Hand-over after the visit to a maker of power semiconductor modules

They weld copper terminal feet to module substrates by hand-loaded machines and want an enclosed 20 kHz ultrasonic metal welding cell that stands in their line and loads itself. We expect to build 20 a year.

**Work**
- Modules are 122 x 62 x 17 mm and weigh 345 g. The 5 mm base plate runs the full length; the frame on it is 94 mm long, so a bare ledge is left at each end. The copper feet, 12 x 6 x 1 mm, lie inside the frame.
- Every foot of two modules is welded in one clamping, with the vibration along or across the foot.
- Weld force is adjustable, 1,400 N at most.
- Force and sink depth are recorded for each weld, depth to 0.05 mm.
- Rejects should be sorted out without the operator.

**Line**
- Belts run left to right, 1,000 mm above the floor, with signals to IPC-SMEMA-9851. The neighbouring conveyors can be moved up to us.
- We supply the carriers: two modules each, at most 350 x 240 mm.

**Site**
- Floor space is 2.3 m along the line by 2.0 m deep, under a 2.7 m ceiling. The floor takes 2,000 kg.
- Supply is 400 V three-phase without neutral, 6 kW, and air at 6 bar.
- Fine copper dust is always present.

**People**
- The operator must see the weld, and reach the work through an opening at least 750 mm wide and 400 mm high.
- Guards follow ISO 14120; one that moves under power may press with 75 N at most.
- Nobody may reach moving or live parts through the line openings during a weld.

**Our shop**
We are a special-machine builder. At this volume there will be no moulds, casting patterns or stamping dies, and two fitters assemble each cell.

---

**What the brief asks of the machine**

The worst load is 1,400 N straight down on a foot. The farthest foot lies 37 mm and 57 mm from the middle of a two-module nest, so the lever is 68 mm. I assume that half the force, 700 N, can act sideways. Stiffness matters more than strength, because the sink depth is recorded.

**Who moves: work or weld head**

1. *The head stands still and the table moves.* A gantry head would take 1,400 N across a long beam and drag the 2 kV converter cable with it. With a fixed head, one short C-frame closes the force loop.
2. *The work turns, not the head.* The ultrasonic stack lies level, so that the tip vibrates along the joint. It reaches about 400 mm behind the tool, and turning it would sweep a circle of 800 mm. A rotary axis on an X-Y table does the same job within a circle of about 305 mm, work clamps included.
3. *The column is a closed welded box*, 260 x 140 mm, with 20 mm cheeks and 25 mm webs. At 1,400 N on a 470 mm lever it opens the tip by about 0.02 mm (M·L/EI x lever, 620 mm high, window ignored). Column and table share a 50 mm steel bed. For the whole loop I estimate 0.06 mm, still to be tested.

**Loading within 400 mm of reach**

4. *A bought SCARA arm, 400 mm and 3 kg.* Every pick is vertical and the modules lie flat, so four axes are enough. A gantry loader would compete with the weld head for room. Gripper, fingers, adapter and module weigh about 1.1 kg.
5. *The table comes to the arm.* The weld point is 472 mm from the arm's axis, out of reach. The table therefore travels 120 mm left and 130 mm forward to load. The farthest pocket is then 383 mm away, and so is the farthest carrier pocket. X travel is 250 mm; Y travel is 400 mm, more than these moves need.
6. *Pockets stand 84 mm apart.* That leaves 22 mm between modules for an 8 mm finger that opens by 3.5 mm.

**Holding and welding a foot inside a frame**

7. *Two hydraulic link clamps press bars on the base plate's ledges.* 160 bar on a 32 mm piston gives 12.9 kN; arms of 26 and 43 mm leave at least 6 kN at each bar after losses. Air cylinders of that force would not fit on the platter.
8. *The tool hangs 120 mm below the stack's axis.* The converter's collar is 46 mm in radius, which leaves 74 mm under it for clamps and frame walls. The 5 mm tool face widens to only 12 mm at 10 mm up, so it clears the frame's wall by about 2 mm, provided that it welds 3 mm inboard of the foot's middle. A module can lie 0.8 mm off in its pocket, so the camera must find the feet first: uncorrected, an error one way leaves 1.2 mm to the wall, and one the other way lets the face overhang the foot by 0.3 mm.
9. *Booster of titanium, sonotrode and tool of hardened tool steel.* Half a wave at 20 kHz is about 5,000 / (2 x 20,000) = 125 mm; the booster is 120 mm long, and the faces are lapped to tune.

**Force needed and force available**

| Axis | Needed | Available |
|---|---|---|
| X, Y | about 400 N to accelerate some 160 kg at 2.5 m/s² (Y, the heavier) | 2,700 N: 2.4 N m on a 5 mm lead at 90% |
| X, Y held | 700 N | two rail clamps, 2,400 N |
| X guide blocks | 1,140 N on the worst one from the weld: 350 + 1,400 x 57/280 + 1,400 x 37/380 + 700 x 200/380 | size 25 blocks, which also hold against lift; usual ratings are above 20 kN |
| C held | 700 N x 0.068 m = 48 N m | ring brake, 300 N m |
| C drive | turns the nest between welds, free of the weld force | 95 N m: 1.27 N m x 100 at 75% |
| Z | 1,400 N | 63 mm cylinder: 4.9 bar gives 1,527 N, plus 155 N of head, less 280 N of lift |
| Conveyor | about 0.6 N m for two carriers | 5.3 N m |

**Closing the cell while the line passes through**

10. *A glazed sash lifts inside the housing.* A swinging door would need floor space in front. Two 16 mm cylinders lift it with 2 x 201 mm² x 0.28 MPa - 47 N = 65 N and shut it with 68 N.
11. *A shutter and a fixed frame close each conveyor port.* A long tunnel would keep hands out as well, but would use up the 2.3 m. The shutter stops 3 mm above belts and track lips; the frame stands 4 mm off the tracks. Table, head, arm and generator run only with both shutters shut. The price is that they pause whenever a carrier passes.
12. *Side walls and door stand on peelable shims*, 3 mm off the welded frame, since a weldment this size is never square.

**Cables, hoses and dust**

13. Table leads run in two drag chains of 75 mm radius, over eight times the 9 mm servo cable. Oil and vacuum rise through the reducer's hollow shaft in a rotary union, then run in drilled ways of platter and nest, so no hose swings with the work. Pleated covers keep copper dust off the table's screws and rails.
14. A 1 kVA transformer makes the arm's 230 V, because there is no neutral.

**Making**

- Frame, column, pedestal: sawn tube and cut plate, S235, welded. The column is stress relieved before its seats are milled.
- Covers, cabinet, side box, reject tray: mostly 2 to 3 mm DC01, laser-cut, bent where needed, powder coated.
- Bed and stage plates: S235, cut and ground. Risers: bright bar with milled rail seats.
- Bearing blocks, carriers and gripper parts: mostly milled aluminium 6061. Rings and stack members: mostly turned.
- Platter, yoke and stack holder: C45, turned or milled, nickel plated. Nest: tool steel, milled, hardened, then ground.
- Door bars and conveyor tracks: extruded 6063, sawn and drilled, because they are long and constant in section.
- Panes: routed polycarbonate.
- Bought: arm, guides, ball screws, reducer, servos, cylinders, clamps, brakes, valves, sensors, drives and controls.

**Assembly and service**

1. Weld and coat the frame, level it, fit the equipment tray, and shim and bolt down the bed.
2. Build the Y stage, then the X stage; ream the riser dowel holes once the risers are aligned, before the rails go on.
3. Build the rotary unit on the bench, set it on the cross slide, and add nest and clamps.
4. Fit the column with its head, then pedestal, reject tray and arm.
5. Slide in the conveyor, pass the right wall over its end, fit the drive drum and splice the belts, then pass the left wall over the other end.
6. Fit door, side box, cabinet, cables, rear wall and roof.

For service, with the table run to the back and plug, hose and blow nozzle off, two screws release the stack's cap and the stack comes out whole. The rear wall comes off with nine screws, an air hose and two signal leads.

**Check against the brief**

- 20 kHz stack: to be tested; each stack is tuned, and weld samples are shear-tested.
- 1,400 N: met, at 4.9 bar of 6. Force record: a load cell above the stack reads it, to be calibrated.
- All feet in one clamping, either direction: met; C turns 180° each way, and the farthest foot needs 57 mm of travel, where X has 125 mm and Y 200 mm each way.
- Depth to 0.05 mm: to be tested. The scale reads 1 micron, and at constant force the frame's opening drops out.
- Rejects without the operator: met, six at a time. The two bins are in the side box, beyond the arm's reach, so the arm stacks failed modules on a tray on its own pedestal, 165 mm from its axis and 29 mm clear of the table. After the sixth the controller calls the operator, who moves them to the bins.
- Belt height 1,000 mm: met. Line signals: wired to two M20 sockets. The adapter leads from these to the standard's 14-pin plugs are not in the model yet and must be packed with each cell.
- Carriers: met, 300 x 209 mm of 350 x 240 mm.
- Floor space: missed while the cabinet is open. With its door shut the cell takes 2,000 x 1,772 mm with monitor and switch handle; the open door swings 0.46 m farther to the right, 2.46 m in all. It must be split into two leaves, each 0.31 m narrower: they swing out 0.46 - 0.31 = 0.15 m, 2.15 m in all, of 2.3 m. How the leaves lock, and keep dust out where they meet, has to be worked out. Height: met, 2,372 mm with the signal tower, under a 2.7 m ceiling.
- Mass: met by estimate, about 1,600 kg of 2,000 kg.
- Power: met. While welding, 4 kW generator + 0.5 kW arm + 0.5 kW at 24 V = 5 kW of 6 kW; the table is then clamped.
- Air at 6 bar: not shown. The weld force needs 4.9 bar, but the clamps' 160 bar needs the full 6 bar at the intensifier, and filter and regulator take some of it. That loss, and the force it leaves at the bars, must be worked out.
- Copper dust: to be tested. The table's guides are covered, but the head's two rails are open. Their guide blocks need a second wiper at each outer end, as the raised slide leaves a pleated cover no room to fold. Its shape has to be worked out: even one 3 mm thick stays on the rail by only 0.5 mm at the ends of the stroke. The cabinet's filter fan blows shop air over live parts, and no filter class is set: a closed heat exchanger must replace it, unless a mat that stops this dust is found.
- Operator's opening: met, 867 x 464 mm of at least 750 x 400 mm. View: the front is glazed, but the module's frame stands 11 mm above the feet and can hide the nearest; the sight lines have to be worked out.
- Guard force: met by sum, 68 N at the sash and under 70 N at the shutters (151 mm² x 0.6 MPa, less 20 N of spring and their weight), of 75 N. The sash would reach 75 N at about 0.7 bar instead of 0.5, so each cell is to be measured. The rest of ISO 14120: missed, as the screws of the fixed covers are not captive, and otherwise to be assessed. Captive screws must replace them; how these keep the play of the covers' 6.6 mm holes and 6 x 12 mm slots, which take up the frame's errors, has to be worked out.
- Shop: met. No piece needs a mould, casting pattern or stamping die of its own, though door bars and tracks need extrusion dies. Bed and column have threads for lifting eyes, so two fitters can set them with a hoist.
- No reach through the ports: to be tested. The slots are narrow, and the two cable notches in each port frame are only 7 mm high, as a fingertip could enter one of 14 mm. The leads therefore go through with their bare ends first.

Other weak spots: the clamp bars have only 1.7 mm of stroke left on a module of nominal thickness, so a base plate thinner than that allows is not held. The buyer must tell us the plate's tolerance. As one stiff bar holds both modules, how far they may differ has to be worked out too. The port pauses lengthen the cycle. The model does not yet have the two-leaf cabinet door, the cabinet's heat exchanger, the adapter leads for the line signals, the captive cover screws or the second wipers on the head's guide blocks.

design.py (build123d, millimetres) builds the pieces and their assembly, and ends with product, the parts list, where each made piece names the folder of its shop programs. Its other words: bodies: what moves as one, the first standing still; joins: how the copies of a body hold; joints: a tree, each at 0 in the pose drawn; stops: copies that meet at the end of a range; loops: pins that close a linkage; couples: gears, screws, belts and cables; cables: drawn only; order: each copy with the way it comes from, and how far; show: about six seconds of the product at work; slings: cloth or cord fast to two bodies; yearly: how many are made in a year; spec: the ratings, loads, sizes and flows of such a product; drives: what moves each axis; tools: tool points with their payload; tolerances: datums, sizes and fits that matter, by piece. Part 1 of 7:

FILE: design.py
"""Enclosed 20 kHz ultrasonic metal welding cell: braked X-Y-C table under one weld head, SCARA loader, twin-belt conveyor, control cabinet."""
import math
from functools import cache
from itertools import product as combinations

from build123d import *


UP, DOWN, LEFT, RIGHT, FRONT, BACK = (0, 0, 1), (0, 0, -1), (-1, 0, 0), (1, 0, 0), (0, -1, 0), (0, 1, 0)
ADD, CUT = Mode.ADD, Mode.SUBTRACT


def both(offset, middle=0):
    return middle - offset, middle + offset


def span(size, middle=0):
    return both(size / 2, middle)


def row(count, pitch, middle=0):
    return tuple(middle + pitch * (k - (count - 1) / 2) for k in range(count))


def grid(x, y, z):
    """Every point that the given coordinates make; each is a number or several."""
    return list(combinations(*(v if isinstance(v, tuple) else (v,) for v in (x, y, z))))


def polar(radius, angle):
    return radius * math.cos(math.radians(angle)), radius * math.sin(math.radians(angle))


def circle(count, d, z, start=0, centre=(0, 0)):
    return [(centre[0] + x, centre[1] + y, z) for x, y in (polar(d / 2, start + 360 * k / count) for k in range(count))]


def onto(points, x=None, y=None, z=None):
    """The same pattern on another face."""
    return [tuple(old if new is None else new for old, new in zip(p, (x, y, z))) for p in points]


def shifted(points, x=0, y=0, z=0):
    return [(p[0] + x, p[1] + y, p[2] + z) for p in points]


def placed(places, points):
    """Points of a piece, in the frame in which its copies stand."""
    return [tuple(round(v, 4) for v in (place * Pos(p)).position) for place in (places if isinstance(places, list) else [places]) for p in points]


# ---- Screws: pitch, clearance hole (ISO 273), counterbore (DIN 974), cap head and key (ISO 4762), button head and key (ISO 7380)
pitch = {3: 0.5, 4: 0.7, 5: 0.8, 6: 1, 8: 1.25, 10: 1.5, 12: 1.75, 16: 2, 20: 2.5}
clear = {3: 3.4, 4: 4.5, 5: 5.5, 6: 6.6, 8: 9, 10: 11, 12: 13.5, 16: 17.5}
sink_d = {3: 6.5, 4: 8, 5: 10, 6: 11, 8: 15, 10: 18, 12: 20}
sink = {3: 3.5, 4: 4.5, 5: 5.5, 6: 6.5, 8: 9, 10: 11, 12: 13}
cap_head = {3: (5.5, 2.5), 4: (7, 3), 5: (8.5, 4), 6: (10, 5), 8: (13, 6), 10: (16, 8), 12: (18, 10), 16: (24, 14)}
button_head = {3: (5.7, 1.65, 2), 4: (7.6, 2.2, 2.5), 5: (9.5, 2.75, 3), 6: (10.5, 3.3, 4), 8: (14, 4.4, 5), 10: (17.5, 5.5, 6)}
lead_in, clinch_hole, washer_t, thin_washer_t, key_pin = 0.5, 6.4, 3, 1, (5, 12)
loose = {5: clear[6], 6: clear[8]}  # holes that go over a weldment's threads

# ---- Housing
width, depth, height = 1200, 1280, 2110
sheet, bend_r, flange = 2, 2, 26
edge_break = 0.3  # on both faces of the covers' cut edges, before they are coated
post_w, post_d, post_wall, post_r = 120, 80, 6, 8
post_x, post_y = (width - post_w) / 2, (post_d / 2, depth - post_d / 2)
opening = width - 2 * post_w
between_posts = depth - 2 * post_d
fit_gap, fit_shim, fit_slot = 3, 24, (6, 12)  # walls and door stand this far off the weldment at each edge, on shims that are peeled to suit
floor_gap, foot_plate_t, cap_t = 65, 20, 8
frame_top = height - sheet
post_z = (floor_gap + foot_plate_t, frame_top - cap_t)
rail, cross_rail_d, roof_rail, tube_wall, tube_r = 80, 50, (50, 60), 5, 8
rail_z = (210, 568)
rail_x = width / 2 - sheet - rail / 2
roof_rail_x, roof_rail_z = width / 2 - sheet - roof_rail[0] / 2, frame_top - roof_rail[1] / 2
front_rail_y, rear_rail_y = 47, depth - 2 * sheet - cross_rail_d / 2
bearer_y, pad_x, pad, pad_t, shim_t = (170, 680, 1150), 400, 70, 20, 2
wall_post, wall_post_y = 50, (510, 700)
wall_post_x, wall_post_z = width / 2 - sheet - wall_post / 2, (rail_z[1] + rail / 2, frame_top - roof_rail[1])
skirt_z, seam_z, seam = 160, 491, 2
wall_screw_x, low_wall_screw_z, high_wall_screw_z = 45, (290, 400), (720, 1090, 1550, 2000)
low_flange_z, high_flange_z = (260, 480), (620, 2040)
panel_y, sill_top = 2, 942
sill_y, sill_z, sill_strip_z = panel_y + sheet + roof_rail[0] / 2, sill_top - roof_rail[1] / 2, 920
panel_screws_high, panel_screws_low = grid(both(381), panel_y, 898), grid(both(447), panel_y, 439)
lug, lug_t = (50, 40), 5
rear_screw_x = row(3, 400)
roof_screw_y = both(420, depth / 2)
trim_w, trim_z = 96, (75, 2104)
port_y, port_z, port_plate_y, port_plate_z, port_plate_t = (100, 390), (910, 1045), (84, 466), (821, 1184), 3
port_screws = grid(-width / 2, both(100, sum(port_y) / 2), (845, 1130))
rating_plate_y, rating_plate_z = (151, 271), (320, 380)
low_entry, high_entry, entry_d = (960, 380), (1140, 1625), (100, 80)  # cable ways to the cabinet

# ---- Front door: a fixed upper pane and a sash that lifts behind it
bar_w, bar_d, bar_wall, groove_depth, bar_line = 35, 45, 4, 10, (5, 7, 1)
pane_t, pane_play, sash_play, pane_y, sash_y = 6, 0.4, 1, 5, 31
door_w, door_z = opening - 2 * fit_gap, (sill_top + fit_gap, frame_top - roof_rail[1] - fit_gap)  # set from the left post and the sill; the frame's threads are spotted through it
light_z, light_w = (door_z[0] + bar_w, door_z[1] - bar_w), door_w - 2 * bar_w
door_screw_y, stile_screw_z, bar_screw_x = 21, (1030, 1300, 1700, 1950), row(3, 360)
transom_z, transom_d = (1470, 1490), sash_y - 6  # no finger goes between it and the sash, whose outer face is smooth
pane_w = light_w + 2 * (groove_depth - 2)
clip, clip_pitch, clip_in = (44, 24, 3), 24, 17
corner_clip_x, top_clip_z = door_w / 2 - clip_in, door_z[1] - clip_in
sash_lift, sash_bar, sash_screw_x = 480, (800, 15, 24), row(4, 200)
sleeve_d, sleeve_flange, sleeve_hole = 8, (15, 1.5), 9  # the screws clamp the sleeves, and the pane grows freely on them
sash_bar_y, sash_bar_z = sash_y + pane_t, sum(transom_z) / 2
lift_y, lift_size, lift_carriage = 61, 28, 60
lift_z = (sash_bar_z - 55, sash_bar_z + sash_lift + 55)
lift_screws = grid(-opening / 2, lift_y, (lift_z[0] + 12, lift_z[1] - 12))
lift_face_x = -opening / 2 + lift_size + 12
driver_screws, carriage_screws = grid(both(25, 40 - sash_bar[0] / 2), sash_bar[1], 0), grid(0, 18, both(13))
lift_threads = (shifted(carriage_screws, 12, sash_bar_y + sash_bar[1] - lift_y), RIGHT, 5, 9)
door_lock_x, door_lock_z, door_lock_d = (-525, -430), (1008, 1082), 22
door_lock_screws, door_lock_lead = grid((-508, -corner_clip_x), -sheet, (1020, 1070)), (-508, -sheet, 1045)
actuator_x, actuator_t, actuator_z, actuator_hole = (-440, -416), 12, (1020, 1070), 14  # on the sash's inner face, with its spigot flush in the pane
bolt_at, bolt_d, bolt_l, bolt_throw, bolt_gap = (-433, 0, sum(actuator_z) / 2), 8, 30, 11, 3  # the bolt stands 8 deep in the actuator
lock_nose, lock_nose_x = sheet + sash_y - bolt_gap, both(bolt_d, bolt_at[0])
safety_edge, edge_lead_x, edge_lead_d = (14, 8), -420, 8  # lies on the bottom bar, before the sash

# ---- Controls, clamped in the right trim; panel holes are 22.3 with a key notch of 3.2, to IEC 60947-5-1
button_hole, key_notch, access_hole, lead_d = 22.3, (3.2, 13), 40, 20
switch_z, key_z, stop_z, button_z, button_x = 2010, 1925, 1335, (1235, 1138, 1040), both(23, post_x)
controls = grid(post_x, -sheet, (switch_z, key_z, stop_z)) + grid(button_x, -sheet, button_z)
tower_at, tower_d, tower_z = (post_x + 15, post_y[0], height), 38, (0, 70, 125, 190, 240, 262)
tower_screws, tower_lead = grid(0, both(24), 0), 16
monitor, monitor_z, monitor_angle, monitor_bezel, vesa = (560, 45, 345), 1592, 45, 22, 100
arm_plate_t, arm_plate_x, arm_plate_z, arm_plate_reach = 8, (528, 614), (1477, 1587), 305
arm_plate_screws, monitor_lead = grid((545, 580), -sheet, (1497, 1567)), (562, -sheet, 1532)
bracket_bend, vesa_screws = Pos(arm_plate_x[1], -sheet - arm_plate_t) * Rot(0, 0, -monitor_angle), grid(span(vesa), 0, span(vesa))
pendant_at, pendant_t, pendant_slot = (440, -6, 640), 55, ((-48, 36), (150, 178))
pendant_screen, pendant_keys, keys_flare, pendant_stop = ((-70, 84), (5, 127)), ((-53, 70), (-172, -8)), (7, 36), (84, -pendant_t, 155)
hook_t, hook_screws, pendant_lead = 4, grid(both(20, pendant_at[0] - 6), panel_y, 745), (pendant_at[0] - 20, panel_y, 520)
lamp_y, lamp_z, lamp_t = (300, 760), (1725, 1950), 14
lamp_screws = grid(wall_post_x - wall_post / 2, wall_post_y, (1738, 1937))

# ---- Calibration shelf
shelf_x, shelf_y, shelf_z, shelf_t = (350, wall_post_x - wall_post / 2), (300, depth - post_d), 1200, 3
shelf_screws, shelf_rear_screw = grid(shelf_x[1], wall_post_y, shelf_z - 35), (510, shelf_y[1], shelf_z - 35)
gauges, sample_tray_at, amplifier_at = [(405, 775, shelf_z), (405, 570, shelf_z)], (472, 490, shelf_z), (452, 1045, shelf_z)
shelf_item_screws = grid(both(20), 0, 0)
shelf_item_threads = (shelf_item_screws, DOWN, 5, 9)

# ---- Bed and table
tool_x, tool_y, table_x, table_y = 100, 730, -5, 685
x_travel, y_travel, overtravel = 250, 400, 6
bed_w, bed_y, bed_t = 950, (90, 1270), 50
bed_top = rail_z[1] + rail / 2 + pad_t + shim_t + bed_t
bed_screws, bed_eyes = grid(both(pad_x), bearer_y, 0), grid(both(440), (320, 950), 0)
bed_ways, bed_way_d = [(-250, 860, 0), (-180, 254, 0), (5, 600, 0)], 64
stage_t, riser, riser_seat = 24, 50, 46
guides = {25: dict(w=23, h=22, sink=9, m=6, top=40, block=(84, 48), holes=(35, 35), thread=9, gap=5.5),
          20: dict(w=20, h=17.5, sink=8.5, m=5, top=30, block=(77, 44), holes=(36, 32), thread=7, gap=4.6)}  # profile rails to ISO 12090
rail_pitch, rail_end = 60, 25
stage_gap = riser_seat + guides[25]["top"]
stage_rise = stage_gap + stage_t
y_holes, y_gauge, y_blocks = 12, 170, 100
x_holes, x_gauge, x_blocks = 9, 95, 70
brake, brake_holes = (36, 62), (20, 35)
screw_z, screw_d, screw_lead = 41, 25, 5
nut_housing, buffer_l, buffer_y = (44, 108), 20, 44
nut_screws = [(-nut_housing[0] / 2, y, screw_z + z) for y, z in (polar(25.5, a) for a in (0, 45, 135, 180, 225, 315))]  # DIN 69051, 25 x 5
housing_screws = grid(both(11), both(42), stage_gap)
support, bracket_l, coupling_floor, end_block_l, cover = (110, 82), 120, 16, 30, (8, 64)
bracket_screws, end_block_screws = grid((25, 95), both(42), support[1]), grid(-end_block_l / 2, both(30), support[1])
cover_screws = grid(0, both(24), both(24, screw_z))
fixed_bearing, floating_bearing = (20, 47, 28), (17, 40, 12)  # two 7204, one 6203
nip = 0.4  # the pair stands proud of its seat, so that the cover clamps it
servo_750, servo_400 = (80, 150, 70, 90, 6, 19, 35), (60, 105, 50, 70, 5, 14, 30)  # flange, length, spigot, bolt circle, screw, shaft, its length
limit_screws, limit_h, limit_out = grid(both(9), 0, 0), 8, nut_housing[0] / 2 + 1  # the nut housing trips a switch 1 past the travel, 5 before the buffers
saddle_x, saddle_y, slide_x, slide_y = (-320, 430), both(135), both(130), both(130)
y_turn = Rot(0, 0, -90)  # the Y motor points to the front
y_bellows, x_bellows = (420, 430, 366), (236, 290, 290)  # width, and reach to the end plates at the motor and away from it
y_ends, x_ends = ([Pos(b[1], 0), Rot(0, 0, 180) * Pos(b[2], 0)] for b in (y_bellows, x_bellows))
pleat, y_pleats, x_pleats = 20, (16, 14), 10  # at full travel each cover is drawn out to three quarters of its cloth
end_plate_screws = grid(16, both(70), 0)
hood_x, hood_w, hood_h = (330, 428), 214, 165
hood_screws = grid(both(25, sum(hood_x) / 2), both(hood_w / 2 + 14), 0)
chain_w, chain_h, chain_t, chain_lift, chain_r = 44, 24, 1.5, 3, 75  # the radius is over eight diameters of a servo cable
chain_rise, chain_out, chain_driver, driver_drop = 2 * chain_r + chain_h, 30, (36, 4), 82
y_chain_x, x_chain_y = saddle_x[0] - chain_out, slide_y[1] + chain_out
chain_tray, chain_tray_screws = ((-300, 200), (121, 185), 6), grid(row(3, 220, -50), 128, 0)
chain_screws, chain_driver_screws = grid(both(11), 0, 0), grid(chain_out, both(10), -driver_drop)
y_chain_lead, x_chain_lead, y_chain_bend, x_chain_bend = 30, -31, 180, 70

# ---- Rotary axis, nest and work clamps
rotary_x, rotary_w, rotary_t, belt_room, c_motor_x = (-235, 130), 220, 50, (60, 40), -190
rotary_eyes = grid(-210, both(88), rotary_t) + grid(115, both(50), rotary_t)
rotary_screws, cable_notch, key_hole = grid(both(100), both(88), rotary_t), (22, 14), 16  # the screws are reached through the platter
c_pulley_d, c_pulley_z, c_ratio, c_hub_l = 47.75, (25, 38), 100, 9  # 30 teeth 5M
c_plate, c_plate_screws, c_slide, c_opening = ((-40, 44), 104, 10), grid((-20, 30), both(42), 0), (-2, 8), 56  # the motor slides 8 in to take the belt, and 2 out to tension it
gear_flange, gear_body, gear_output, gear_bore = (142, 10), (114, 26), (96, 34), 24  # diameter, top above the base
gear_screws, output_screws = circle(6, 130, 0), circle(8, 78, 0, 22.5)
ring_d, ring_bore, ring_h, ring_clamp_h, seal_ring_h, seal = 200, gear_flange[0], 36, 16, 12, (120, 140, 8)
ring_screws, rim_d, rim_h = circle(6, 180, 0, 30), 210, 3
platter_d, platter_t, hub_d, hub_h, hub_pilot = 295, 18, 120, 34, 3
union_body, union_flange, union_screws = (40, 38), (66, 8), circle(4, 52, 0, 45)
port_ring, port_gland, port_d = (5, 2), (9.2, 1.55), 4  # every port is sealed on its face by an O-ring, squeezed 22%
union_ports, clamp_ports, vacuum_ports = grid(both(27), 0, 0), grid(both(94), 0, 0), grid(0, both(18), 0)
gallery_d, plug_m, plug_pitch = 7, 8, 1  # a gallery joins each pair of oil ports; it is drilled from the clamp's notch, and plugged to DIN 906
union_room, room_r, suction, brake_inlet, brake_port = (union_flange[0] + 1, union_flange[1] + 0.1), 0.5, (44, 56, 0.5), (rim_d / 2, 0, 12), (90, 0, ring_h)
room_relief = (8, 1)  # run-out for the wheel that grinds the room's ceiling
stem_d, stem_flats, stem_slot = 20, 14, (30, 14.2, 7)
nest, nest_r, pocket_depth, pocket_lead, nest_play = (170, 224, 20), 15, 3, 1.5, 1.6  # the lead-in catches a module that is 2 off
nest_screws, nest_dowels = grid(both(72), both(70), 0), [(-72, -35, 0), (72, 35, 0)]  # M8, and 8 H7 for a round and a relieved pin
module, module_r, module_pitch, module_base, module_frame = (122, 62, 17), 6, 84, 5, 94  # the pitch leaves room for an open finger
nest_pockets = grid(0, span(module_pitch), 0)
# Link clamps: 160 bar on a piston of 32 give 12.9 kN, and over arms of 26 and 43 at least 6 kN at the bar. The lever bears 185 MPa at its eye, and the pins 91 MPa of shear.
clamp_x, clamp_bore, clamp_rod, clamp_barrel, clamp_flange, clamp_notch = 128, 32, 20, (40, 52), ((-41, 20), 78, 10), (42, 12)
clamp_piston, clamp_range = (-17, -5), (-26, 1)  # the bars meet the work with 1.7 of their stroke left
fulcrum_x, link_z, link_pin, link_r, link_t, rod_pin, rod_tongue = -26, (23, 48), 12, 11, 7, 10, 10
lever_w, lever_top, lever_pad, jaw, jaw_x = 24, 65, (16, 52, 16), (12, 130, 16), 59
clamp_screws, jaw_screws, jaw_top = grid((-30, 4), both(30), 0), grid(0, both(18), 0), nest[2] - pocket_depth + module_base + jaw[2]
notch_x = clamp_x - clamp_notch[0] / 2
output_threads = (onto(output_screws, z=gear_output[1]), UP, 6, 12)

# ---- Weld head; x and y from the tool, z from the floor
tip_z, head_stroke, tool_reach = 1105, (-60, 20), 120
stack_z = tip_z + tool_reach
column_w, column_y, column_top, cheek_t, web_t = 260, (400, 540), 1585, 20, 25
column_foot, face_y, face_z, face_land = (400, 30), (101, 131), (1320, column_top - 2), (44, 3)
throat = ((250, 1330), (column_y[0], 1150))
column_screws, column_dowels = grid(both(165), (column_y[0] + 25, column_y[1] - 25), 0), grid(both(165), sum(column_y) / 2, 0)
yoke_seat, face_eyes = 2, grid(0, face_y[0] - face_land[1], (face_z[0] + 25, face_z[1] - 25))  # the yoke's seat is milled so deep; threads to lift and clamp by
duct_z = column_top + yoke_seat
cheek_z, web_w = (bed_top + column_foot[1], duct_z - cheek_t), column_w - 2 * cheek_t
stack_way = (80, (stack_z + head_stroke[0] - 25, stack_z + head_stroke[1] + 25))  # window in the front web for the converter's plug and cable, over the whole stroke
z_gauge, z_holes, z_rail_l, z_rail_z, z_block_z = 60, 5, 260, 1450, (1422, 1518)
holder_w, holder_y, holder_z = 104, (-25, 205), (stack_z + 40, stack_z + 70)
slide_w, slide_t, slide_top = 170, 25, 1555
slide_back = face_y[0] - guides[20]["top"]
slide_mid = slide_back - slide_t / 2
slide_screws = grid(both(15), slide_mid, 0)
z_rail_screws = grid(both(z_gauge), face_y[0], row(z_holes, rail_pitch, z_rail_z))
z_block_screws = [p for x, _, z in grid(both(z_gauge), 0, z_block_z) for p in grid(span(guides[20]["holes"][1], x), slide_back - slide_t, span(guides[20]["holes"][0], z))]
yoke_y, yoke_t = (-40, 230), 30
yoke_screws, yoke_eyes = grid(both(85), (160, 210), 0), grid(0, (105, 200), yoke_t)
ram_y, ram, ram_bore, ram_z, piston, rod_end = 5, 75, 63, 1440, (1522, 1547), 1410
ram_screws = grid(both(28.25), both(28.25, ram_y), 0)  # ISO 21287, bore 63
ram_threads = (onto(ram_screws, z=column_top), UP, 8, 16)
load_cell, floating_joint, push_rod_d, push_rod_flats = (50, 22), (31, 30), 20, (17, 14)
nozzle_at, holder_earth, cheek_earths = (36, 0, 0), (38, 120, 0), [(column_w / 2, 260, 1400), (column_w / 2, 455, 1000)]
stop_rod_z = 1697
side_block_x, side_block, camera_y = 92, (76, 56, 50), -12
side_block_screws, camera_screws = grid(both(28), 0, 0), grid(both(12), 0, 0)
side_fixings = [p for x in both(side_block_x) for p in shifted(side_block_screws, x, camera_y)]
valve_at, board_at, board, board_rise, board_cover = (-78, 85), (72, 85), (64, 90, 1.6), 8, (76, 100, 62)
valve_screws, board_screws, board_cover_screws = grid(0, both(48), 0), grid(both(28), both(41), 0), grid(both(49), 0, 0)
scale_screws, reader_screws = grid(104, face_y[0], (1345, 1525)), grid(slide_w / 2, slide_mid, (1457, 1483))
duct_x, duct_y, duct_h = (-130, 390), (365, 465), 75
duct_screws, riser_way, riser_d = grid(both(80), 415, 0), (0, 430, 0), 40

# ---- Ultrasonic stack, level along y. Each member is half a wave long at 20 kHz, the sonotrode with the tool on it, and is held at its node; its faces are lapped to tune it.
# The tool swings in bending, balanced by its upper end: 7 microns at the converter make about 42 at the tip. Its stubby, blended point rocks by 6 at its edges, and the tool bears 175 MPa at most.
nose_y, stud = 9, (12, 1.25, 30)
horn_l, horn_node, horn_d, horn_collar = 121, 52, (28, 38), (46, 8)
booster_l, booster_node, booster_d, booster_collar = 120, 55, (46, 38), (66, 10)
node_y, collar_y, converter_y, bearing_l, saddle_l = nose_y + horn_node, nose_y + horn_l + booster_node, nose_y + horn_l + booster_l, 16, 30
tool_d, tool_cone, tool_flat, tool_l, knurl = 28, 101, 102, 158, (4, 1.2, 0.4)
tool_face_d, tool_point, tool_blend = 5, (12, 10), 30  # the point's diameter and height, where it runs into the long cone
front_mass, mass_nose, mass_flange, piezo, electrode_t, back_mass_l = 64, 46, (75, 54, 62), (50, 20, 6), 0.5, 16
can_o_ring, can_rebate, can_gland = (70, 3), 1.5, 2.5  # the can floats on an O-ring at each side of the flange, squeezed 17%, and touches no metal that swings
can_d, can_l, can_floor, can_collar, can_seat_d, can_ring_t, tab_r = 78, 85, 6, (92, 15), 77, 4, 30
can_z = (mass_flange[1] + can_rebate - can_gland, mass_flange[2] - can_rebate + can_gland)
piezo_count, can_screws, can_vents, can_inlet = 4, circle(4, 85, 0, 45), circle(5, can_d, 20, 18), (-25, 0, can_l)
electrode_z = [front_mass + k * (piezo[2] + electrode_t) for k in range(piezo_count + 1)]  # the first, middle and last are the return, the two between them live
piezo_top = electrode_z[-1] + electrode_t
bearer_screws, saddle_screws, cap_h, cap_gap = grid(both(34), node_y, 0), grid(both(41), collar_y, 0), 45, 1
shoulder_d, shoulder_y = 56, booster_collar[1] / 2 + 0.1

# ---- SCARA loader
scara_at, j1_angle, j2_angle, inner_l, outer_l = (-360, 625, 1120), -75, -12, 225, 175
scara_h, inner_h, joint_gap = 180, 56, 4
scara_screws, scara_dowels = grid(both(60), both(60), 0), [(-66, -36, 0), (66, 36, 0)]
quill_d, quill_z, quill_stroke, tool_face = 20, (-113, 371), (-190, 10), -123  # above the outer arm's underside
wrist_motor, wrist_motor_l, nut_d = (92, 23), 64, 36
lift_belt_z, roll_belt_z, lift_pulleys, roll_pulleys = (112, 122), (24, 34), (40, 40), (28, 56)
flange_screws = circle(4, 31.5, 0, 45)  # ISO 9409-1-31.5-4-M5
gripper, adapter_t, jaw_block, finger = (50, 64, 63), 10, (24, 14, 22), (75, 8, 57)
gripper_screws, gripper_pins, finger_screws, flange_pin = grid(both(19), both(26), 0), grid(0, both(26), 0), grid(both(6), 0, -12), (31.5 / 2, 0, 0)
jaw_range = (-1.5, 3.5)  # the fingers shut to 59 and open to 69, on a module of 62
pedestal_x, pedestal_tube, pedestal_t, scara_lead = scara_at[0], 100, 20, 36
pedestal_screws = grid(both(50, pedestal_x), both(80, scara_at[1]), 0)
reject_tray, reject_z, reject_screws = (130, 170, 3), 927, grid(both(30), 0, 40)  # failed modules are stacked 165 before the arm's axis; the arm folds in to 129

# ---- Conveyor; y from its middle, z from the pulleys' axes
conveyor_y, belt_top, pulley_d, belt = 245, 1000, 70, (20, 2)
drum_z, drum_x, belt_y = belt_top - belt[1] - pulley_d / 2, (-735, 1160), 92
track_out, track_w, track_wall, lip, track_x = 125, 45, 4.5, (20, 17), (drum_x[0] + 45, drum_x[1] - 45)
head_plate, head_plate_z, head_plate_t, nut_plate = (-50, 130), (-45, 62), 12, ((58, 122), 6, 60)
head_plate_screws, guard_screws = grid((70, 110), 0, both(18)), grid((-5, 57), 0, 35)
tray_screws, gearmotor_screws, sensor_screws = grid((40, 95), 0, -36), grid(both(24), 0, both(24)), grid((42, 92), 0, 3)
shaft_d, shaft_flat, drive_stub, hub_screw_z, drum_bearing = 20, 14, 62, 188, (15, 32, 9)  # 6002
hub_thread = ([(0, 13, hub_screw_z)], BACK, 5, 6)
carrier, carrier_x, carrier_window = (300, 2 * (track_out - lip[0]) - 0.8, 12), (-78, -605), (85, 110)
carrier_pockets, carrier_play = grid(span(module_pitch, -55), 0, 0), 1  # side by side on the middle line, where the arm reaches both
carrier_corners, carrier_groove, pawl_groove, carrier_vee = grid(both(132), both(88), 0), 6, 20, (20, 5.5)  # the grooves lie underneath
key_at, key_groove, track_key = (11, 70, 0), 12, (6, 35, 14)  # a carrier that is turned round butts on this pin and can't enter
station_x, station = (-302, -98, 68), (35, 8, 76)  # the stopper holds a carrier's middle at the first
tie, stand_x, pawl_x, pawl_d = 40, 420, 18, 16
pawl_seat = math.ceil(10 * (carrier[0] / 2 - carrier_vee[1] + pawl_d / 2 * math.hypot(1, 2 * carrier_vee[1] / carrier_vee[0]))) / 10  # the belts press the carrier's vee on the pawl, which centres it
port_frame_x, port_frame_w, port_frame_z, port_frame_t, port_frame_gap, port_notch = 10, 308, (900, 1060), 3, 4, (17, 7)  # its first size is from the wall's inner face
port_tie_x = width / 2 - sheet - port_frame_x - port_frame_t - tie / 2  # carries the port's frame
tie_x = (-port_tie_x, -stand_x, station_x[0] + pawl_seat - pawl_x - tie / 2, 246, stand_x, port_tie_x, 975)
station_screws, tie_screws, stopper_screws = grid(0, 0, (-12, 12)), grid(0, both(45), 0), grid(0, both(13), 0)
stand_t, stand_reach, stopper_stroke = 6, 34, 10
station_sensor, sensor_screw, sensor_eye, monitor_eye = (0, 0, 38), (0, 0, 30), (0, 0, 43), (26, 0, 3)  # the sensors look through holes
stand_places = [Pos(-stand_x, conveyor_y) * Rot(0, 0, 180), Pos(stand_x, conveyor_y)]
stand_feet = placed(stand_places, onto(tie_screws, x=-2 * stand_reach))
guard_x, guard_top, guard_t = (-770, -606), 140, 4
belt_guard_x, belt_guard_z = (-720, -606), -91

# ---- A shutter inside each port; x from the wall's inner face, y from the conveyor's middle, z from the floor. Shut, it leaves slots and cable notches of 7 at most
shutter_x, shutter_stroke, shutter_gap, shutter_top, shutter_flange = 2.5, 40, 3, 1100, (30, 80)
shutter_z = (belt_top + shutter_gap + shutter_stroke, drum_z + pulley_d / 2 + lip[1] + shutter_gap + shutter_stroke, shutter_top - bend_r - 1)  # open: its tongue, and its wings' lower and upper edge
shutter_screws, shutter_plate = grid(18, both(12), shutter_top + sheet), ((4, 30), 60, 10)
shutter_body, shutter_body_z, shutter_foot, shutter_bore, shutter_piston = (32, 64), (1114, 1194), (4, 122, 24), 16, (1170, 1180)
shutter_studs, shutter_rod, shutter_guides = grid(0, both(50), sum(shutter_body_z) / 2), grid(shutter_body[0] / 2, 0, 0), grid(shutter_body[0] / 2, both(22), 0)
shutter_threads = (shutter_screws, DOWN, 5, shutter_plate[2])
port_frame_screws, shutter_switch_at, switch_m = onto(stopper_screws, z=drum_z), (shutter_x + sheet + 1.5, 141.5, shutter_z[1] - shutter_stroke + 2), (12, 1)  # the wing covers the switch only once its tongue is below a carrier's top

# ---- Side box over the conveyor's end; from its lower left front corner
box_at, box, box_seam, flap_t, lid_t = (width / 2, 40, 755), (615, 500, 456), 254, 3, 4
box_window, box_flange_t, box_bar = ((55, 440), (50, 320)), 3, 20
box_outlet = (span(230, conveyor_y - box_at[1]), span(50, belt_top + 15 - box_at[2]))  # the carriers run out through the box's end, on to the next conveyor
box_screws = grid(0, (20, wall_post_y[0] - box_at[1]), (35, 410))
hinge_x, hinge, hinge_holes, hinge_out = (89, 502), (70, 90, 4), (22, 34), 8
flap_rail_screws, flap_rail_h = grid(row(4, 183, 297), 0, box_seam - hinge_holes[1]), 50
small_rail_screws = grid(both(264, 293) + both(96, 293), 0, box_seam - 60)
flap_screws = [p for x in hinge_x for p in grid(both(hinge_holes[0], x), 0, box_seam + hinge_holes[1])]
flap_holes = [(x, 0, z) for x, z in ((143, 385), (128, 365), (290, 432), (290, 375), (439, 388), (456, 366))]
flap_lock_x, flap_lock_y, flap_lock_z = (117, 153), (15, 82), (353, 397)
flap_lock_screws, armature_screws = grid(sum(flap_lock_x) / 2, (42, 70), 0), flap_holes[:2]
flap_lock_threads, armature_threads = (flap_lock_screws, DOWN, 5, 10), (onto(armature_screws, y=flap_t), FRONT, 5, 10)
tab_x, tab = (53, 554), (28, 20)
catch_x, lid_screw_x, lid_screw_y = (83, 524), (23, 584), (flap_t + box_bar / 2, box[1] - sheet - box_bar / 2)
bin_x, bin_size, bin_shelf_z = (232, 405), (150, 300, 120), 320  # the bins slide out under the lid bar

# ---- Control cabinet; from the middle of its back's lower edge
cabinet_at, cabinet, cabinet_door_t = (width / 2, 970, 125), (447, 620, 1920), 18
cabinet_screws = grid(0, (wall_post_y[1] - cabinet_at[1], post_y[1] - cabinet_at[1]), (625, 1200, 1850))
cabinet_hinge, cabinet_hinge_z, cabinet_lock = (cabinet[0], -cabinet[1] / 2 - 6, 12, 120), (110, 960, 1810), (262, 960)
lock_reach = cabinet_door_t + sheet + 0.5
lock_thread = ([(0, 0, -lock_reach - 2.8)], DOWN, 4, 9)
inlet_x, inlet_z, inlet = 300, 400, (62, 48, 160)
inlet_screws = grid(inlet_x, -cabinet[1] / 2, both(68, inlet_z))
back_plate_x, back_plate_t, back_plate_w, back_plate_z = 32, 5, 490, (340, 1840)
plate_rail, plate_rail_y, plate_screw_z = (4, 6), both(85), (355, 1510, 1825)
back_plate_screws = grid(0, plate_rail_y, plate_screw_z)
mount_x = back_plate_x + back_plate_t
floor_earths, door_earth, frame_earth_y, stud_foot = grid((250, 330, 170), -250, sheet), (-210, 760), 1100, 0.8
transformer_at, transformer, transformer_foot_t, transformer_feet = (170, 110, sheet), (150, 124, 150), 3, grid(both(61), both(50), 0)
isolator_x, isolator_z, isolator = 380, 1300, (46, 52, 55)  # in the rear side
din_z, din_l, din_y, trunk_z, trunk_l = (1740, 1400), 380, -45, (1610, 1280, 960), 350  # rails to EN 60715, 35 x 7.5
trunk_pitch = 26
rail_fixings, drive_screws, computer_screws, bridge_screws = grid(both(160), 0, 0), grid(0, both(95), 0), grid(0, both(70), 0), grid(0, both(40), 0)
breaker_y, contactor_y, supply_y, relay_y, controller_y, safety_y, terminal_y = (-165, -108), (-57, -2), 75, -204, -120, -15, 72
drive_y, drive_z, filter_y, computer_at = (-170, -95, -20), 1120, 80, (-60, 850)
fan_x, fan_z, fan_hole = 250, (300, 1700), 125
fan_screws = grid(both(70), 0, both(70))
generator_at, generator, generator_t = (mount_x, -20, 560), (340, 340, 130), 8
generator_screws, generator_earth = grid(both(182), both(140), 0), (150, -140, 0)
generator_ways = {1: (-126, -92, 20), -1: (128,)}  # notches for the cables in the cover's upper and lower end
generator_board, generator_board_at = (100, 80, 1.6), (-95, 105)
generator_board_screws, heat_sink = grid(both(45), both(35), 0), (100, 120, 60)
generator_parts = {"heat sink": (-95, -65, 70), "link": (20, 100, 50), "choke": (110, 100, 36), "transformer": (45, -50, 50), "coil": (128, -50, 36),
                   "driver": (-22, -110, 28), "sensor": (-22, -30, 28), "resistor": (-30, 105, 42)}  # x, y, half pitch of its screws
tray_y, tray_t, tray_z = (150, 750), 3, rail_z[0] + rail / 2
tray_fixings = grid(both(rail_x), (200, 700), 0)
arm_controller_at, air_unit_at, sash_valve_at, reel_at = (-220, 450), (300, 450), (200, 300), (pendant_lead[0], 280)
arm_controller_feet, air_unit_feet, sash_valve_feet, reel_feet = grid(both(232), both(100), 0), grid(both(110), 0, 0), grid(both(60), 0, 0), grid(both(50), 0, 0)
reel, reel_z, reel_mouth = (250, 70), 145, -60
equipment = ((arm_controller_at, arm_controller_feet, 3), (air_unit_at, air_unit_feet, 4), (sash_valve_at, sash_valve_feet, 4), (reel_at, reel_feet, 4))  # place, holes, thickness of the foot
equipment_feet, air_inlet = [p for at, feet, _ in equipment for p in shifted(feet, *at)], (170, depth - sheet, 330)
line_sockets = shifted([air_inlet], 60) + shifted([air_inlet], 120)  # for the conveyors before and after the cell, to IPC-SMEMA-9851


# ======== Features. Each works on the BuildPart that is open; "way" is the outward normal of the face that it starts from.
def facing(points, way):
    return [Plane(p, z_dir=way).location for p in points]


def flat(normal, at):
    """The sketch plane square to an axis, on which x, y, z keep their order: (y, z), (x, z) or (x, y)."""
    return {"x": Plane.YZ.offset(at), "y": Plane.XZ.offset(-at), "z": Plane.XY.offset(at)}[normal]


def prism(corners, normal, limits, mode=ADD):
    """An outline extruded between two limits; a corner's third number is its radius."""
    with BuildSketch(flat(normal, limits[0])) as outline:
        Polygon(*(c[:2] for c in corners), align=None)
        for radius in sorted({c[2] for c in corners if len(c) > 2 and c[2]}):
            spots = [c[:2] for c in corners if len(c) > 2 and c[2] == radius]
            fillet([v for v in outline.vertices() if any(math.dist((v.X, v.Y), s) < 1e-4 for s in spots)], radius)
    extrude(outline.sketch, limits[1] - limits[0], dir={"x": RIGHT, "y": BACK, "z": UP}[normal], mode=mode)


def block(x, y, z, mode=ADD, r=0, along="z"):
    """A box between limits, with its edges along one axis rounded to r."""
    u, v, w = {"x": (y, z, x), "y": (x, z, y), "z": (x, y, z)}[along]
    prism([(u[0], v[0], r), (u[1], v[0], r), (u[1], v[1], r), (u[0], v[1], r)], along, w, mode)


def revolved(profile, points=((0, 0, 0),), way=UP, mode=ADD):
    """A profile of (radius, height) turned about the axis through each point; a corner's third number is its radius."""
    with BuildSketch(Plane.XZ) as half:
        Polygon(*(c[:2] for c in profile), align=None)
        for r, z, radius in (c for c in profile if len(c) > 2):
            fillet(half.vertices().sort_by_distance((r, z, 0))[0], radius)
    shape = Solid.revolve(half.sketch.face(), 360, Axis.Z)
    with Locations(*facing(points, way)):
        add(shape, mode=mode)


def rod(d, limits, points=((0, 0, 0),), way=UP, bore=0, mode=ADD):
    revolved([(bore / 2, limits[0]), (d / 2, limits[0]), (d / 2, limits[1]), (bore / 2, limits[1])], points, way, mode)


def drill(points, way, d, deep):
    rod(d, (-deep, 0), points, way, mode=CUT)


def bore(points, way, d, deep):
    """A reamed or bored seat, with its lead-in."""
    revolved([(0, 0), (d / 2 + lead_in, 0), (d / 2, -lead_in), (d / 2, -deep), (0, -deep)], points, way, CUT)


def tap(points, way, m, deep, fine=None):
    """A blind thread over a core hole that is three pitches deeper."""
    core, end = (m - (fine or pitch[m])) / 2, deep + 3 * (fine or pitch[m])
    revolved([(0, 0), (m / 2, 0), (m / 2, -deep), (core, -deep), (core, -end), (0, -end - core * math.tan(math.radians(20)))], points, way, CUT)


def counterbore(points, way, m, deep):
    revolved([(0, 0), (sink_d[m] / 2, 0), (sink_d[m] / 2, -sink[m]), (clear[m] / 2, -sink[m]), (clear[m] / 2, -deep), (0, -deep)], points, way, CUT)


def strip(line, normal, limits, t=sheet, r=None):
    """Bent sheet: t thick to the left of the line, with an inside radius r at each corner."""
    ways = [(Vector(*b) - Vector(*a)).normalized() for a, b in zip(line, line[1:])]
    right, left, r = [], [], r or t
    for point, before, after in zip(line, ways[:1] + ways, ways + ways[-1:]):
        turn, mitre = before.cross(after).Z, (before + after) * (t / (1 + before.dot(after)))
        radii = (0, 0) if abs(turn) < 1e-6 else (r + t, r) if turn > 0 else (r, r + t)
        right.append((*point, radii[0]))
        left.append((point[0] - mitre.Y, point[1] + mitre.X, radii[1]))
    prism(right + left[::-1], normal, limits)


def tube(x, y, z, along, wall=tube_wall, r=tube_r):
    block(x, y, z, r=r, along=along)
    inner = [(a, b) if axis == along else (a + wall, b - wall) for axis, (a, b) in zip("xyz", (x, y, z))]
    block(*inner, CUT, r - wall, along)


def break_edges(t=sheet):
    """Chamfer the cut edges on both faces of a sheet, t thick."""
    bend_lines = faces().filter_by(GeomType.CYLINDER).edges().filter_by(GeomType.LINE)
    chamfer([edge for edge in edges() if abs(edge.length - t) > 1e-3 and edge not in bend_lines], edge_break)


def loop(centres, diameters, t, limits, normal="z"):
    """A belt of thickness t round two wheels."""
    with BuildSketch(flat(normal, limits[0])) as band:
        (a, b), gap = (Vector(*c) for c in centres), math.dist(*centres)
        heading, lean = math.degrees(math.atan2((b - a).Y, (b - a).X)), math.degrees(math.acos((diameters[0] - diameters[1]) / 2 / gap))
        for extra, mode in ((t, ADD), (0, CUT)):
            rims = [(c, d / 2 + extra) for c, d in zip((a, b), diameters)]
            Polygon(*(rims[k][0] + Vector(*polar(rims[k][1], heading + side * lean)) for k, side in ((0, -1), (1, -1), (1, 1), (0, 1))), align=None, mode=mode)
            for centre, radius in rims:
                with Locations(centre):
                    Circle(radius, mode=mode)
    extrude(band.sketch, limits[1] - limits[0], dir={"y": BACK, "z": UP}[normal])


def hexagon(across, limits, mode=ADD):
    prism([polar(across / math.sqrt(3), 60 * k) for k in range(6)], "z", limits, mode)


# ======== Standard parts
@cache
def make_screw(standard, m, length):
    point = min(0.12 * m, 0.6)
    shank = [(0, -length), (m / 2 - point, -length), (m / 2, point - length), (m / 2, 0)]
    with BuildPart() as screw:
        if standard == "ISO4762":
            d, key = cap_head[m]
            revolved(shank + [(d / 2, 0), (d / 2, 0.9 * m), (0.45 * d, m), (0, m)])
            hexagon(key, (0.45 * m, m), CUT)
        elif standard == "ISO7380":
            d, high, key = button_head[m]
            revolved(shank + [(d / 2, 0), (d / 2, 0.15 * high), (0.45 * d, 0.4 * high), (0.65 * key, high), (0, high)])
            hexagon(key, (0.4 * high, high), CUT)
        else:
            revolved(shank + [(0, 0)])
            if standard == "ISO4026":
                hexagon(m / 2, (-0.39 * length, 0), CUT)
    return screw.part


@cache
def make_nut(m, across, high):
    with BuildPart() as nut:
        hexagon(across, (0, high))
        drill([(0, 0, high)], UP, m, high)
    return nut.part


@cache
def make_dowel(d, length):
    with BuildPart() as dowel:
        revolved([(0, 0), (0.4 * d, 0), (d / 2, 0.1 * d), (d / 2, length - 0.1 * d), (0.4 * d, length), (0, length)])
    return dowel.part


def make_relieved_pin():
    """Its head bears only across x, so that two pins fit a hardened plate whose holes have moved. The plate traps its wider shank."""
    with BuildPart() as pin:
        revolved([(0, -12.5), (4.2, -12.5), (5.01, -11.5), (5.01, 0), (3.99, 0), (3.99, 10), (3.2, 12), (0, 12)])
        for side in (-1, 1):
            prism([(side * x, y) for x, y in ((1, 4.1), (2.8, 0), (1, -4.1), (5, -4.1), (5, 4.1))], "z", (0, 12), CUT)
    return pin.part


@cache
def make_clinch_nut():
    with BuildPart() as nut:
        revolved([(2.5, -0.9), (3.2, -0.9), (3.2, 0), (4.35, 0), (4.35, 2), (2.5, 2)])
    return nut.part


@cache
def make_ring(inside, outside, wide):
    """Bearing rings, spacers, washers, piezo rings and seals."""
    with BuildPart() as ring:
        rod(outside, (0, wide), bore=inside)
    return ring.part


@cache
def make_o_ring(inside, cord):
    with BuildPart() as ring:
        Torus((inside + cord) / 2, cord / 2)
    return ring.part


def race(sizes):
    """Where a ball bearing's inner ring is taken to end."""
    return round(sizes[0] + 0.32 * (sizes[1] - sizes[0]), 1)


def make_inner_ring(sizes):
    return make_ring(sizes[0], race(sizes), sizes[2])


def make_outer_ring(sizes):
    return make_ring(race(sizes) + 0.2, sizes[1], sizes[2])


@cache
def make_weld_stud():
    """M6 x 16 to ISO 13918."""
    with BuildPart() as part:
        revolved([(0, 0), (3.75, 0), (3.75, stud_foot), (3, stud_foot), (3, 15.5), (2.5, 16), (0, 16)])
    return part.part


@cache
def make_earth_lug():
    with BuildPart() as part:
        rod(12, (0, 1), bore=6.4)
        block((4, 7), span(5), (0, 1))
        block((7, 18), span(5), (0, 5), r=1.5, along="x")
    return part.part


def make_air_inlet():
    """Bulkhead plug of a 7.2 quick coupling, with a push-in end for hose 8."""
    with BuildPart() as part:
        revolved([(0, -16), (lead_d / 2, -16), (lead_d / 2, 0), (6, 0), (6, 14), (4.7, 15), (4.7, 18), (6, 19), (5, 21), (5, 26), (0, 26)])
        hexagon(24, (0, 6))
        drill([(0, 0, 26)], UP, 7.2, 42)
    return part.part


@cache
def make_line_socket():
    with BuildPart() as part:
        revolved([(0, -16), (lead_d / 2, -16), (lead_d / 2, 0), (11, 0), (11, 17), (10, 18), (0, 18)])
        hexagon(24, (0, 5))
        drill([(0, 0, 18)], UP, 16, 12)
    return part.part


@cache
def make_sleeve():
    with BuildPart() as sleeve:
        revolved([(2.65, -pane_t), (sleeve_d / 2, -pane_t), (sleeve_d / 2, 0), (sleeve_flange[0] / 2, 0), (sleeve_flange[0] / 2, sleeve_flange[1]), (2.65, sleeve_flange[1])])
    return sleeve.part


@cache
def make_grommet(hole, wall):
    groove, lip = hole / 2, hole / 2 + min(4, hole / 16)
    with BuildPart() as grommet:
        revolved([(groove - 3, -2), (lip, -2), (lip, 0), (groove, 0), (groove, wall), (lip, wall), (lip, wall + 2), (groove - 3, wall + 2)])
    return grommet.part


def make_snap_bush(hole, wall):
    """The lead slides through it, round a flared mouth."""
    seat, barb = hole / 2, 0.6
    with BuildPart() as bush:
        revolved([(seat - 1, -3), (seat + 3, -3), (seat + 3, 0), (seat, 0), (seat, wall), (seat + barb, wall), (seat - 0.5, wall + 5), (seat - 3, wall + 5), (seat - 3, -1)])
    return bush.part


# ======== Frame: welded steel tube. Posts are drawn about their axis, with z from the floor.
def post(side, inward):
    """The tube with the threads for the side wall, which lie on the face that looks inward."""
    tube(span(post_w), span(post_d), post_z, "z", post_wall, post_r)
    drill(grid(side * wall_screw_x, inward[1] * post_d / 2, low_wall_screw_z + high_wall_screw_z), inward, 5, post_wall)


def on_post(points, side, y=post_y[0]):
    return shifted(points, -side * post_x, -y)


def make_left_post():
    with BuildPart() as part:
        post(-1, BACK)
        drill(on_post(grid(-opening / 2, door_screw_y, stile_screw_z) + lift_screws, -1), RIGHT, 5, post_wall)
        drill(onto(on_post(door_lock_screws[:2], -1), y=-post_d / 2), FRONT, 5, post_wall)
        drill(onto(on_post([door_lock_lead], -1), y=-post_d / 2), FRONT, lead_d, post_d)
    return part.part


def make_right_post():
    with BuildPart() as part:
        post(1, BACK)
        drill(on_post(grid(opening / 2, door_screw_y, stile_screw_z) + onto(lift_screws, x=opening / 2), 1), LEFT, 5, post_wall)
        drill(on_post(shifted(box_screws[:2], *box_at), 1), RIGHT, 6, post_wall)
        drill(onto(on_post(controls, 1), y=post_d / 2), BACK, access_hole, post_d)  # the ring nuts lie in the front wall, and wires and spanner come through the rear one
        drill(onto(on_post(arm_plate_screws, 1), y=-post_d / 2), FRONT, 6, post_wall)
        drill(onto(on_post([monitor_lead], 1), y=-post_d / 2), FRONT, lead_d, post_d)
    return part.part


def make_left_rear_post():
    with BuildPart() as part:
        post(-1, FRONT)
    return part.part


def make_right_rear_post():
    with BuildPart() as part:
        post(1, FRONT)
        drill(on_post(shifted(cabinet_screws[3:], *cabinet_at), 1, post_y[1]), RIGHT, 6, post_wall)
        drill(on_post([shelf_rear_screw], 1, post_y[1]), FRONT, 5, post_wall)
    return part.part


@cache
def make_foot_plate():
    with BuildPart() as part:
        block(span(post_w), span(post_d), (0, foot_plate_t), r=post_r)
        drill([(0, 0, foot_plate_t)], UP, 20, foot_plate_t)
    return part.part


@cache
def make_post_cap():
    with BuildPart() as part:
        block(span(post_w), span(post_d), (0, cap_t), r=post_r)
        drill([(tower_at[0] - post_x, 0, cap_t)], UP, tower_lead, cap_t)
        drill(shifted(tower_screws, tower_at[0] - post_x, 0, cap_t), UP, 4, cap_t)
    return part.part


@cache
def make_foot():
    with BuildPart() as part:
        revolved([(0, 0), (45, 0), (45, 9), (40, 15), (16, 28), (13, 28), (13, 45), (10, 45), (10, 130), (0, 130)])
    return part.part


@cache
def make_side_rail():
    with BuildPart() as part:
        tube(span(rail), span(between_posts), span(rail), "y")
    return part.part


@cache
def make_tray_rail():
    with BuildPart() as part:
        tube(span(rail), span(between_posts), span(rail), "y")
        drill(onto(shifted(tray_fixings[:2], y=-depth / 2), x=0, z=rail / 2), UP, 5, tube_wall)
    return part.part


@cache
def make_front_rail():
    with BuildPart() as part:
        tube(span(opening), span(cross_rail_d), span(rail), "x")
    return part.part


@cache
def make_rear_rail():
    with BuildPart() as part:
        tube(span(opening), span(cross_rail_d), span(rail), "x")
        drill(grid(rear_screw_x, cross_rail_d / 2, 0), BACK, 5, tube_wall)
    return part.part


@cache
def make_bearer():
    with BuildPart() as part:
        tube(both(rail_x - rail / 2), span(rail), span(rail), "x")
    return part.part


@cache
def make_bed_pad():
    with BuildPart() as part:
        block(span(pad), span(pad - 14), (0, pad_t), r=5)
        drill([(0, 0, pad_t)], UP, 12, pad_t)
    return part.part


@cache
def make_shim():
    with BuildPart() as part:
        block(span(pad), span(pad - 14), (0, shim_t), r=5)
        block((-clear[12] / 2, pad), span(clear[12]), (0, shim_t), CUT, 6.5)
    return part.part


@cache
def make_fit_shim():
    """Its slot opens toward +x."""
    with BuildPart() as part:
        block(span(fit_shim), span(fit_shim), (0, fit_gap), r=2)
        block((-clear[5] / 2, fit_shim), span(clear[5]), (0, fit_gap), CUT, 2.5)
    return part.part

@cache
def make_roof_rail():
    with BuildPart() as part:
        tube(span(roof_rail[0]), span(between_posts), span(roof_rail[1]), "y")
        drill(shifted(grid(0, roof_screw_y, roof_rail[1] / 2), y=-depth / 2), UP, 5, tube_wall)
    return part.part


def cross_tube():
    tube(span(opening), span(roof_rail[0]), span(roof_rail[1]), "x")


def make_header():
    with BuildPart() as part:
        cross_tube()
        chamfer([edge for end in faces().filter_by(Axis.X) for edge in end.outer_wire().edges()], edge_break)
        drill(grid(bar_screw_x, door_screw_y - roof_rail[0] / 2, -roof_rail[1] / 2), DOWN, 5, tube_wall)
    return part.part


def make_rear_header():
    with BuildPart() as part:
        cross_tube()
        drill(grid(rear_screw_x, roof_rail[0] / 2, 0), BACK, 5, tube_wall)
    return part.part


def make_sill():
    with BuildPart() as part:
        cross_tube()
        drill(grid(bar_screw_x, door_screw_y - sill_y, roof_rail[1] / 2), UP, 5, tube_wall)
        drill(onto(shifted(panel_screws_high, z=-sill_z), y=-roof_rail[0] / 2), FRONT, 5, tube_wall)
        drill([(edge_lead_x, door_screw_y - sill_y, roof_rail[1] / 2)], UP, edge_lead_d, roof_rail[1])
    return part.part


def make_roof_bearer():
    with BuildPart() as part:
        tube(both(roof_rail_x - roof_rail[0]), span(roof_rail[0]), span(roof_rail[1]), "x")
    return part.part


def wall_post_tube():
    tube(span(wall_post), span(wall_post), wall_post_z, "z", post_wall, post_r)
    drill(onto(shelf_screws[:1] + lamp_screws[:2], x=-wall_post / 2, y=0), LEFT, 5, post_wall)


def make_box_post():
    with BuildPart() as part:
        wall_post_tube()
        drill(onto(shifted(box_screws[2:], *box_at), x=wall_post / 2, y=0), RIGHT, 6, post_wall)
    return part.part


def make_cabinet_post():
    with BuildPart() as part:
        wall_post_tube()
        drill(onto(shifted(cabinet_screws[:3], *cabinet_at), x=wall_post / 2, y=0), RIGHT, 6, post_wall)
    return part.part


@cache
def make_panel_lug():
    with BuildPart() as part:
        block((0, lug[0]), (0, lug_t), span(lug[1]))
        drill([(opening / 2 - panel_screws_low[1][0], 0, 0)], FRONT, 5, lug_t)
    return part.part


# ======== Covers. Side walls are drawn as on the right, their outside at x = 0, y from their middle, z from the floor.
def side_wall(z, flange_z, screw_z):
    half = between_posts / 2 - fit_gap
    block((-sheet, 0), both(half - sheet - bend_r - 1), z)
    break_edges()
    strip([(-flange, -half), (0, -half), (0, half), (-flange, half)], "z", flange_z)
    for high in screw_z:
        block(span(fit_slot[0], wall_screw_x - post_w / 2), both(half), span(fit_slot[1], high), CUT, 2.9, "y")


def on_wall(points, side=1):
    return [(0, side * (y - depth / 2), z) for _, y, z in points]


def port(side):
    block((-sheet, 0), sorted(side * (y - depth / 2) for y in port_y), port_z, CUT, 6, "x")
    chamfer([edge for face in faces().sort_by(SortBy.AREA)[-2:] for edge in face.inner_wires().edges()], edge_break)


def make_left_lower_wall():
    with BuildPart() as part:
        side_wall((skirt_z, seam_z - seam / 2), low_flange_z, low_wall_screw_z)
    return part.part


def make_right_lower_wall():
    with BuildPart() as part:
        side_wall((skirt_z, seam_z - seam / 2), low_flange_z, low_wall_screw_z)
        drill(on_wall([(0, *low_entry)]), RIGHT, entry_d[0] + 20, sheet)
    return part.part


def make_left_wall():
    with BuildPart() as part:
        side_wall((seam_z + seam / 2, frame_top - 1), high_flange_z, high_wall_screw_z)
        port(-1)
        drill(on_wall(port_screws, -1), RIGHT, clinch_hole, sheet)
    return part.part


def make_right_wall():
    with BuildPart() as part:
        side_wall((seam_z + seam / 2, frame_top - 1), high_flange_z, high_wall_screw_z)
        port(1)
        drill(on_wall([(0, *high_entry)]), RIGHT, entry_d[1] + 12, sheet)
        drill(on_wall(shifted(box_screws[2:], *box_at)), RIGHT, loose[6], sheet)
        drill(on_wall(shifted(cabinet_screws[:3], *cabinet_at)), RIGHT, loose[6], sheet)
    return part.part


def make_port_plate():
    with BuildPart() as part:
        block((-port_plate_t, 0), port_plate_y, port_plate_z, r=3, along="x")
        block((-port_plate_t, 0), port_y, port_z, CUT, 6, "x")
        break_edges(port_plate_t)
        drill(onto(port_screws, x=0), RIGHT, clear[5], port_plate_t)
    return part.part


def make_rating_plate():
    with BuildPart() as part:
        block((-1, 0), span(rating_plate_y[1] - rating_plate_y[0]), span(rating_plate_z[1] - rating_plate_z[0]), r=3, along="x")
    return part.part


def make_front_panel():
    half = opening / 2 - fit_gap
    with BuildPart() as part:
        strip([(0, sill_strip_z), (0, skirt_z), (flange - 10, skirt_z)], "x", both(half - sheet - bend_r - 1))
        strip([(-half, flange - 10), (-half, 0), (half, 0), (half, flange - 10)], "z", (low_flange_z[1], sill_z - 42))
        break_edges()
        drill(onto(panel_screws_high + panel_screws_low, y=0), FRONT, loose[5], sheet)
        drill(onto(hook_screws, y=0), FRONT, clinch_hole, sheet)
        drill(onto([pendant_lead], y=0), FRONT, lead_d, sheet)
    return part.part


def make_rear_wall():
    half = opening / 2 - fit_gap
    with BuildPart() as part:
        block(both(half - sheet - bend_r - 1), (-sheet, 0), (skirt_z, frame_top - 1))
        break_edges()
        strip([(half, 4 - flange), (half, 0), (-half, 0), (-half, 4 - flange)], "z", high_flange_z)
        drill(grid(rear_screw_x, 0, (*rail_z, roof_rail_z)), BACK, loose[5], sheet)
        drill(onto([air_inlet] + line_sockets, y=0), BACK, lead_d, sheet)
    return part.part


def make_roof():
    with BuildPart() as part:
        block(span(width), (0, depth), (0, sheet), r=4)
        break_edges()
        drill(grid(both(roof_rail_x), roof_screw_y, sheet), UP, loose[5], sheet)
        drill(onto([tower_at], z=sheet), UP, tower_lead, sheet)
        drill(shifted(tower_screws, *tower_at[:2], sheet), UP, clear[5], sheet)
    return part.part
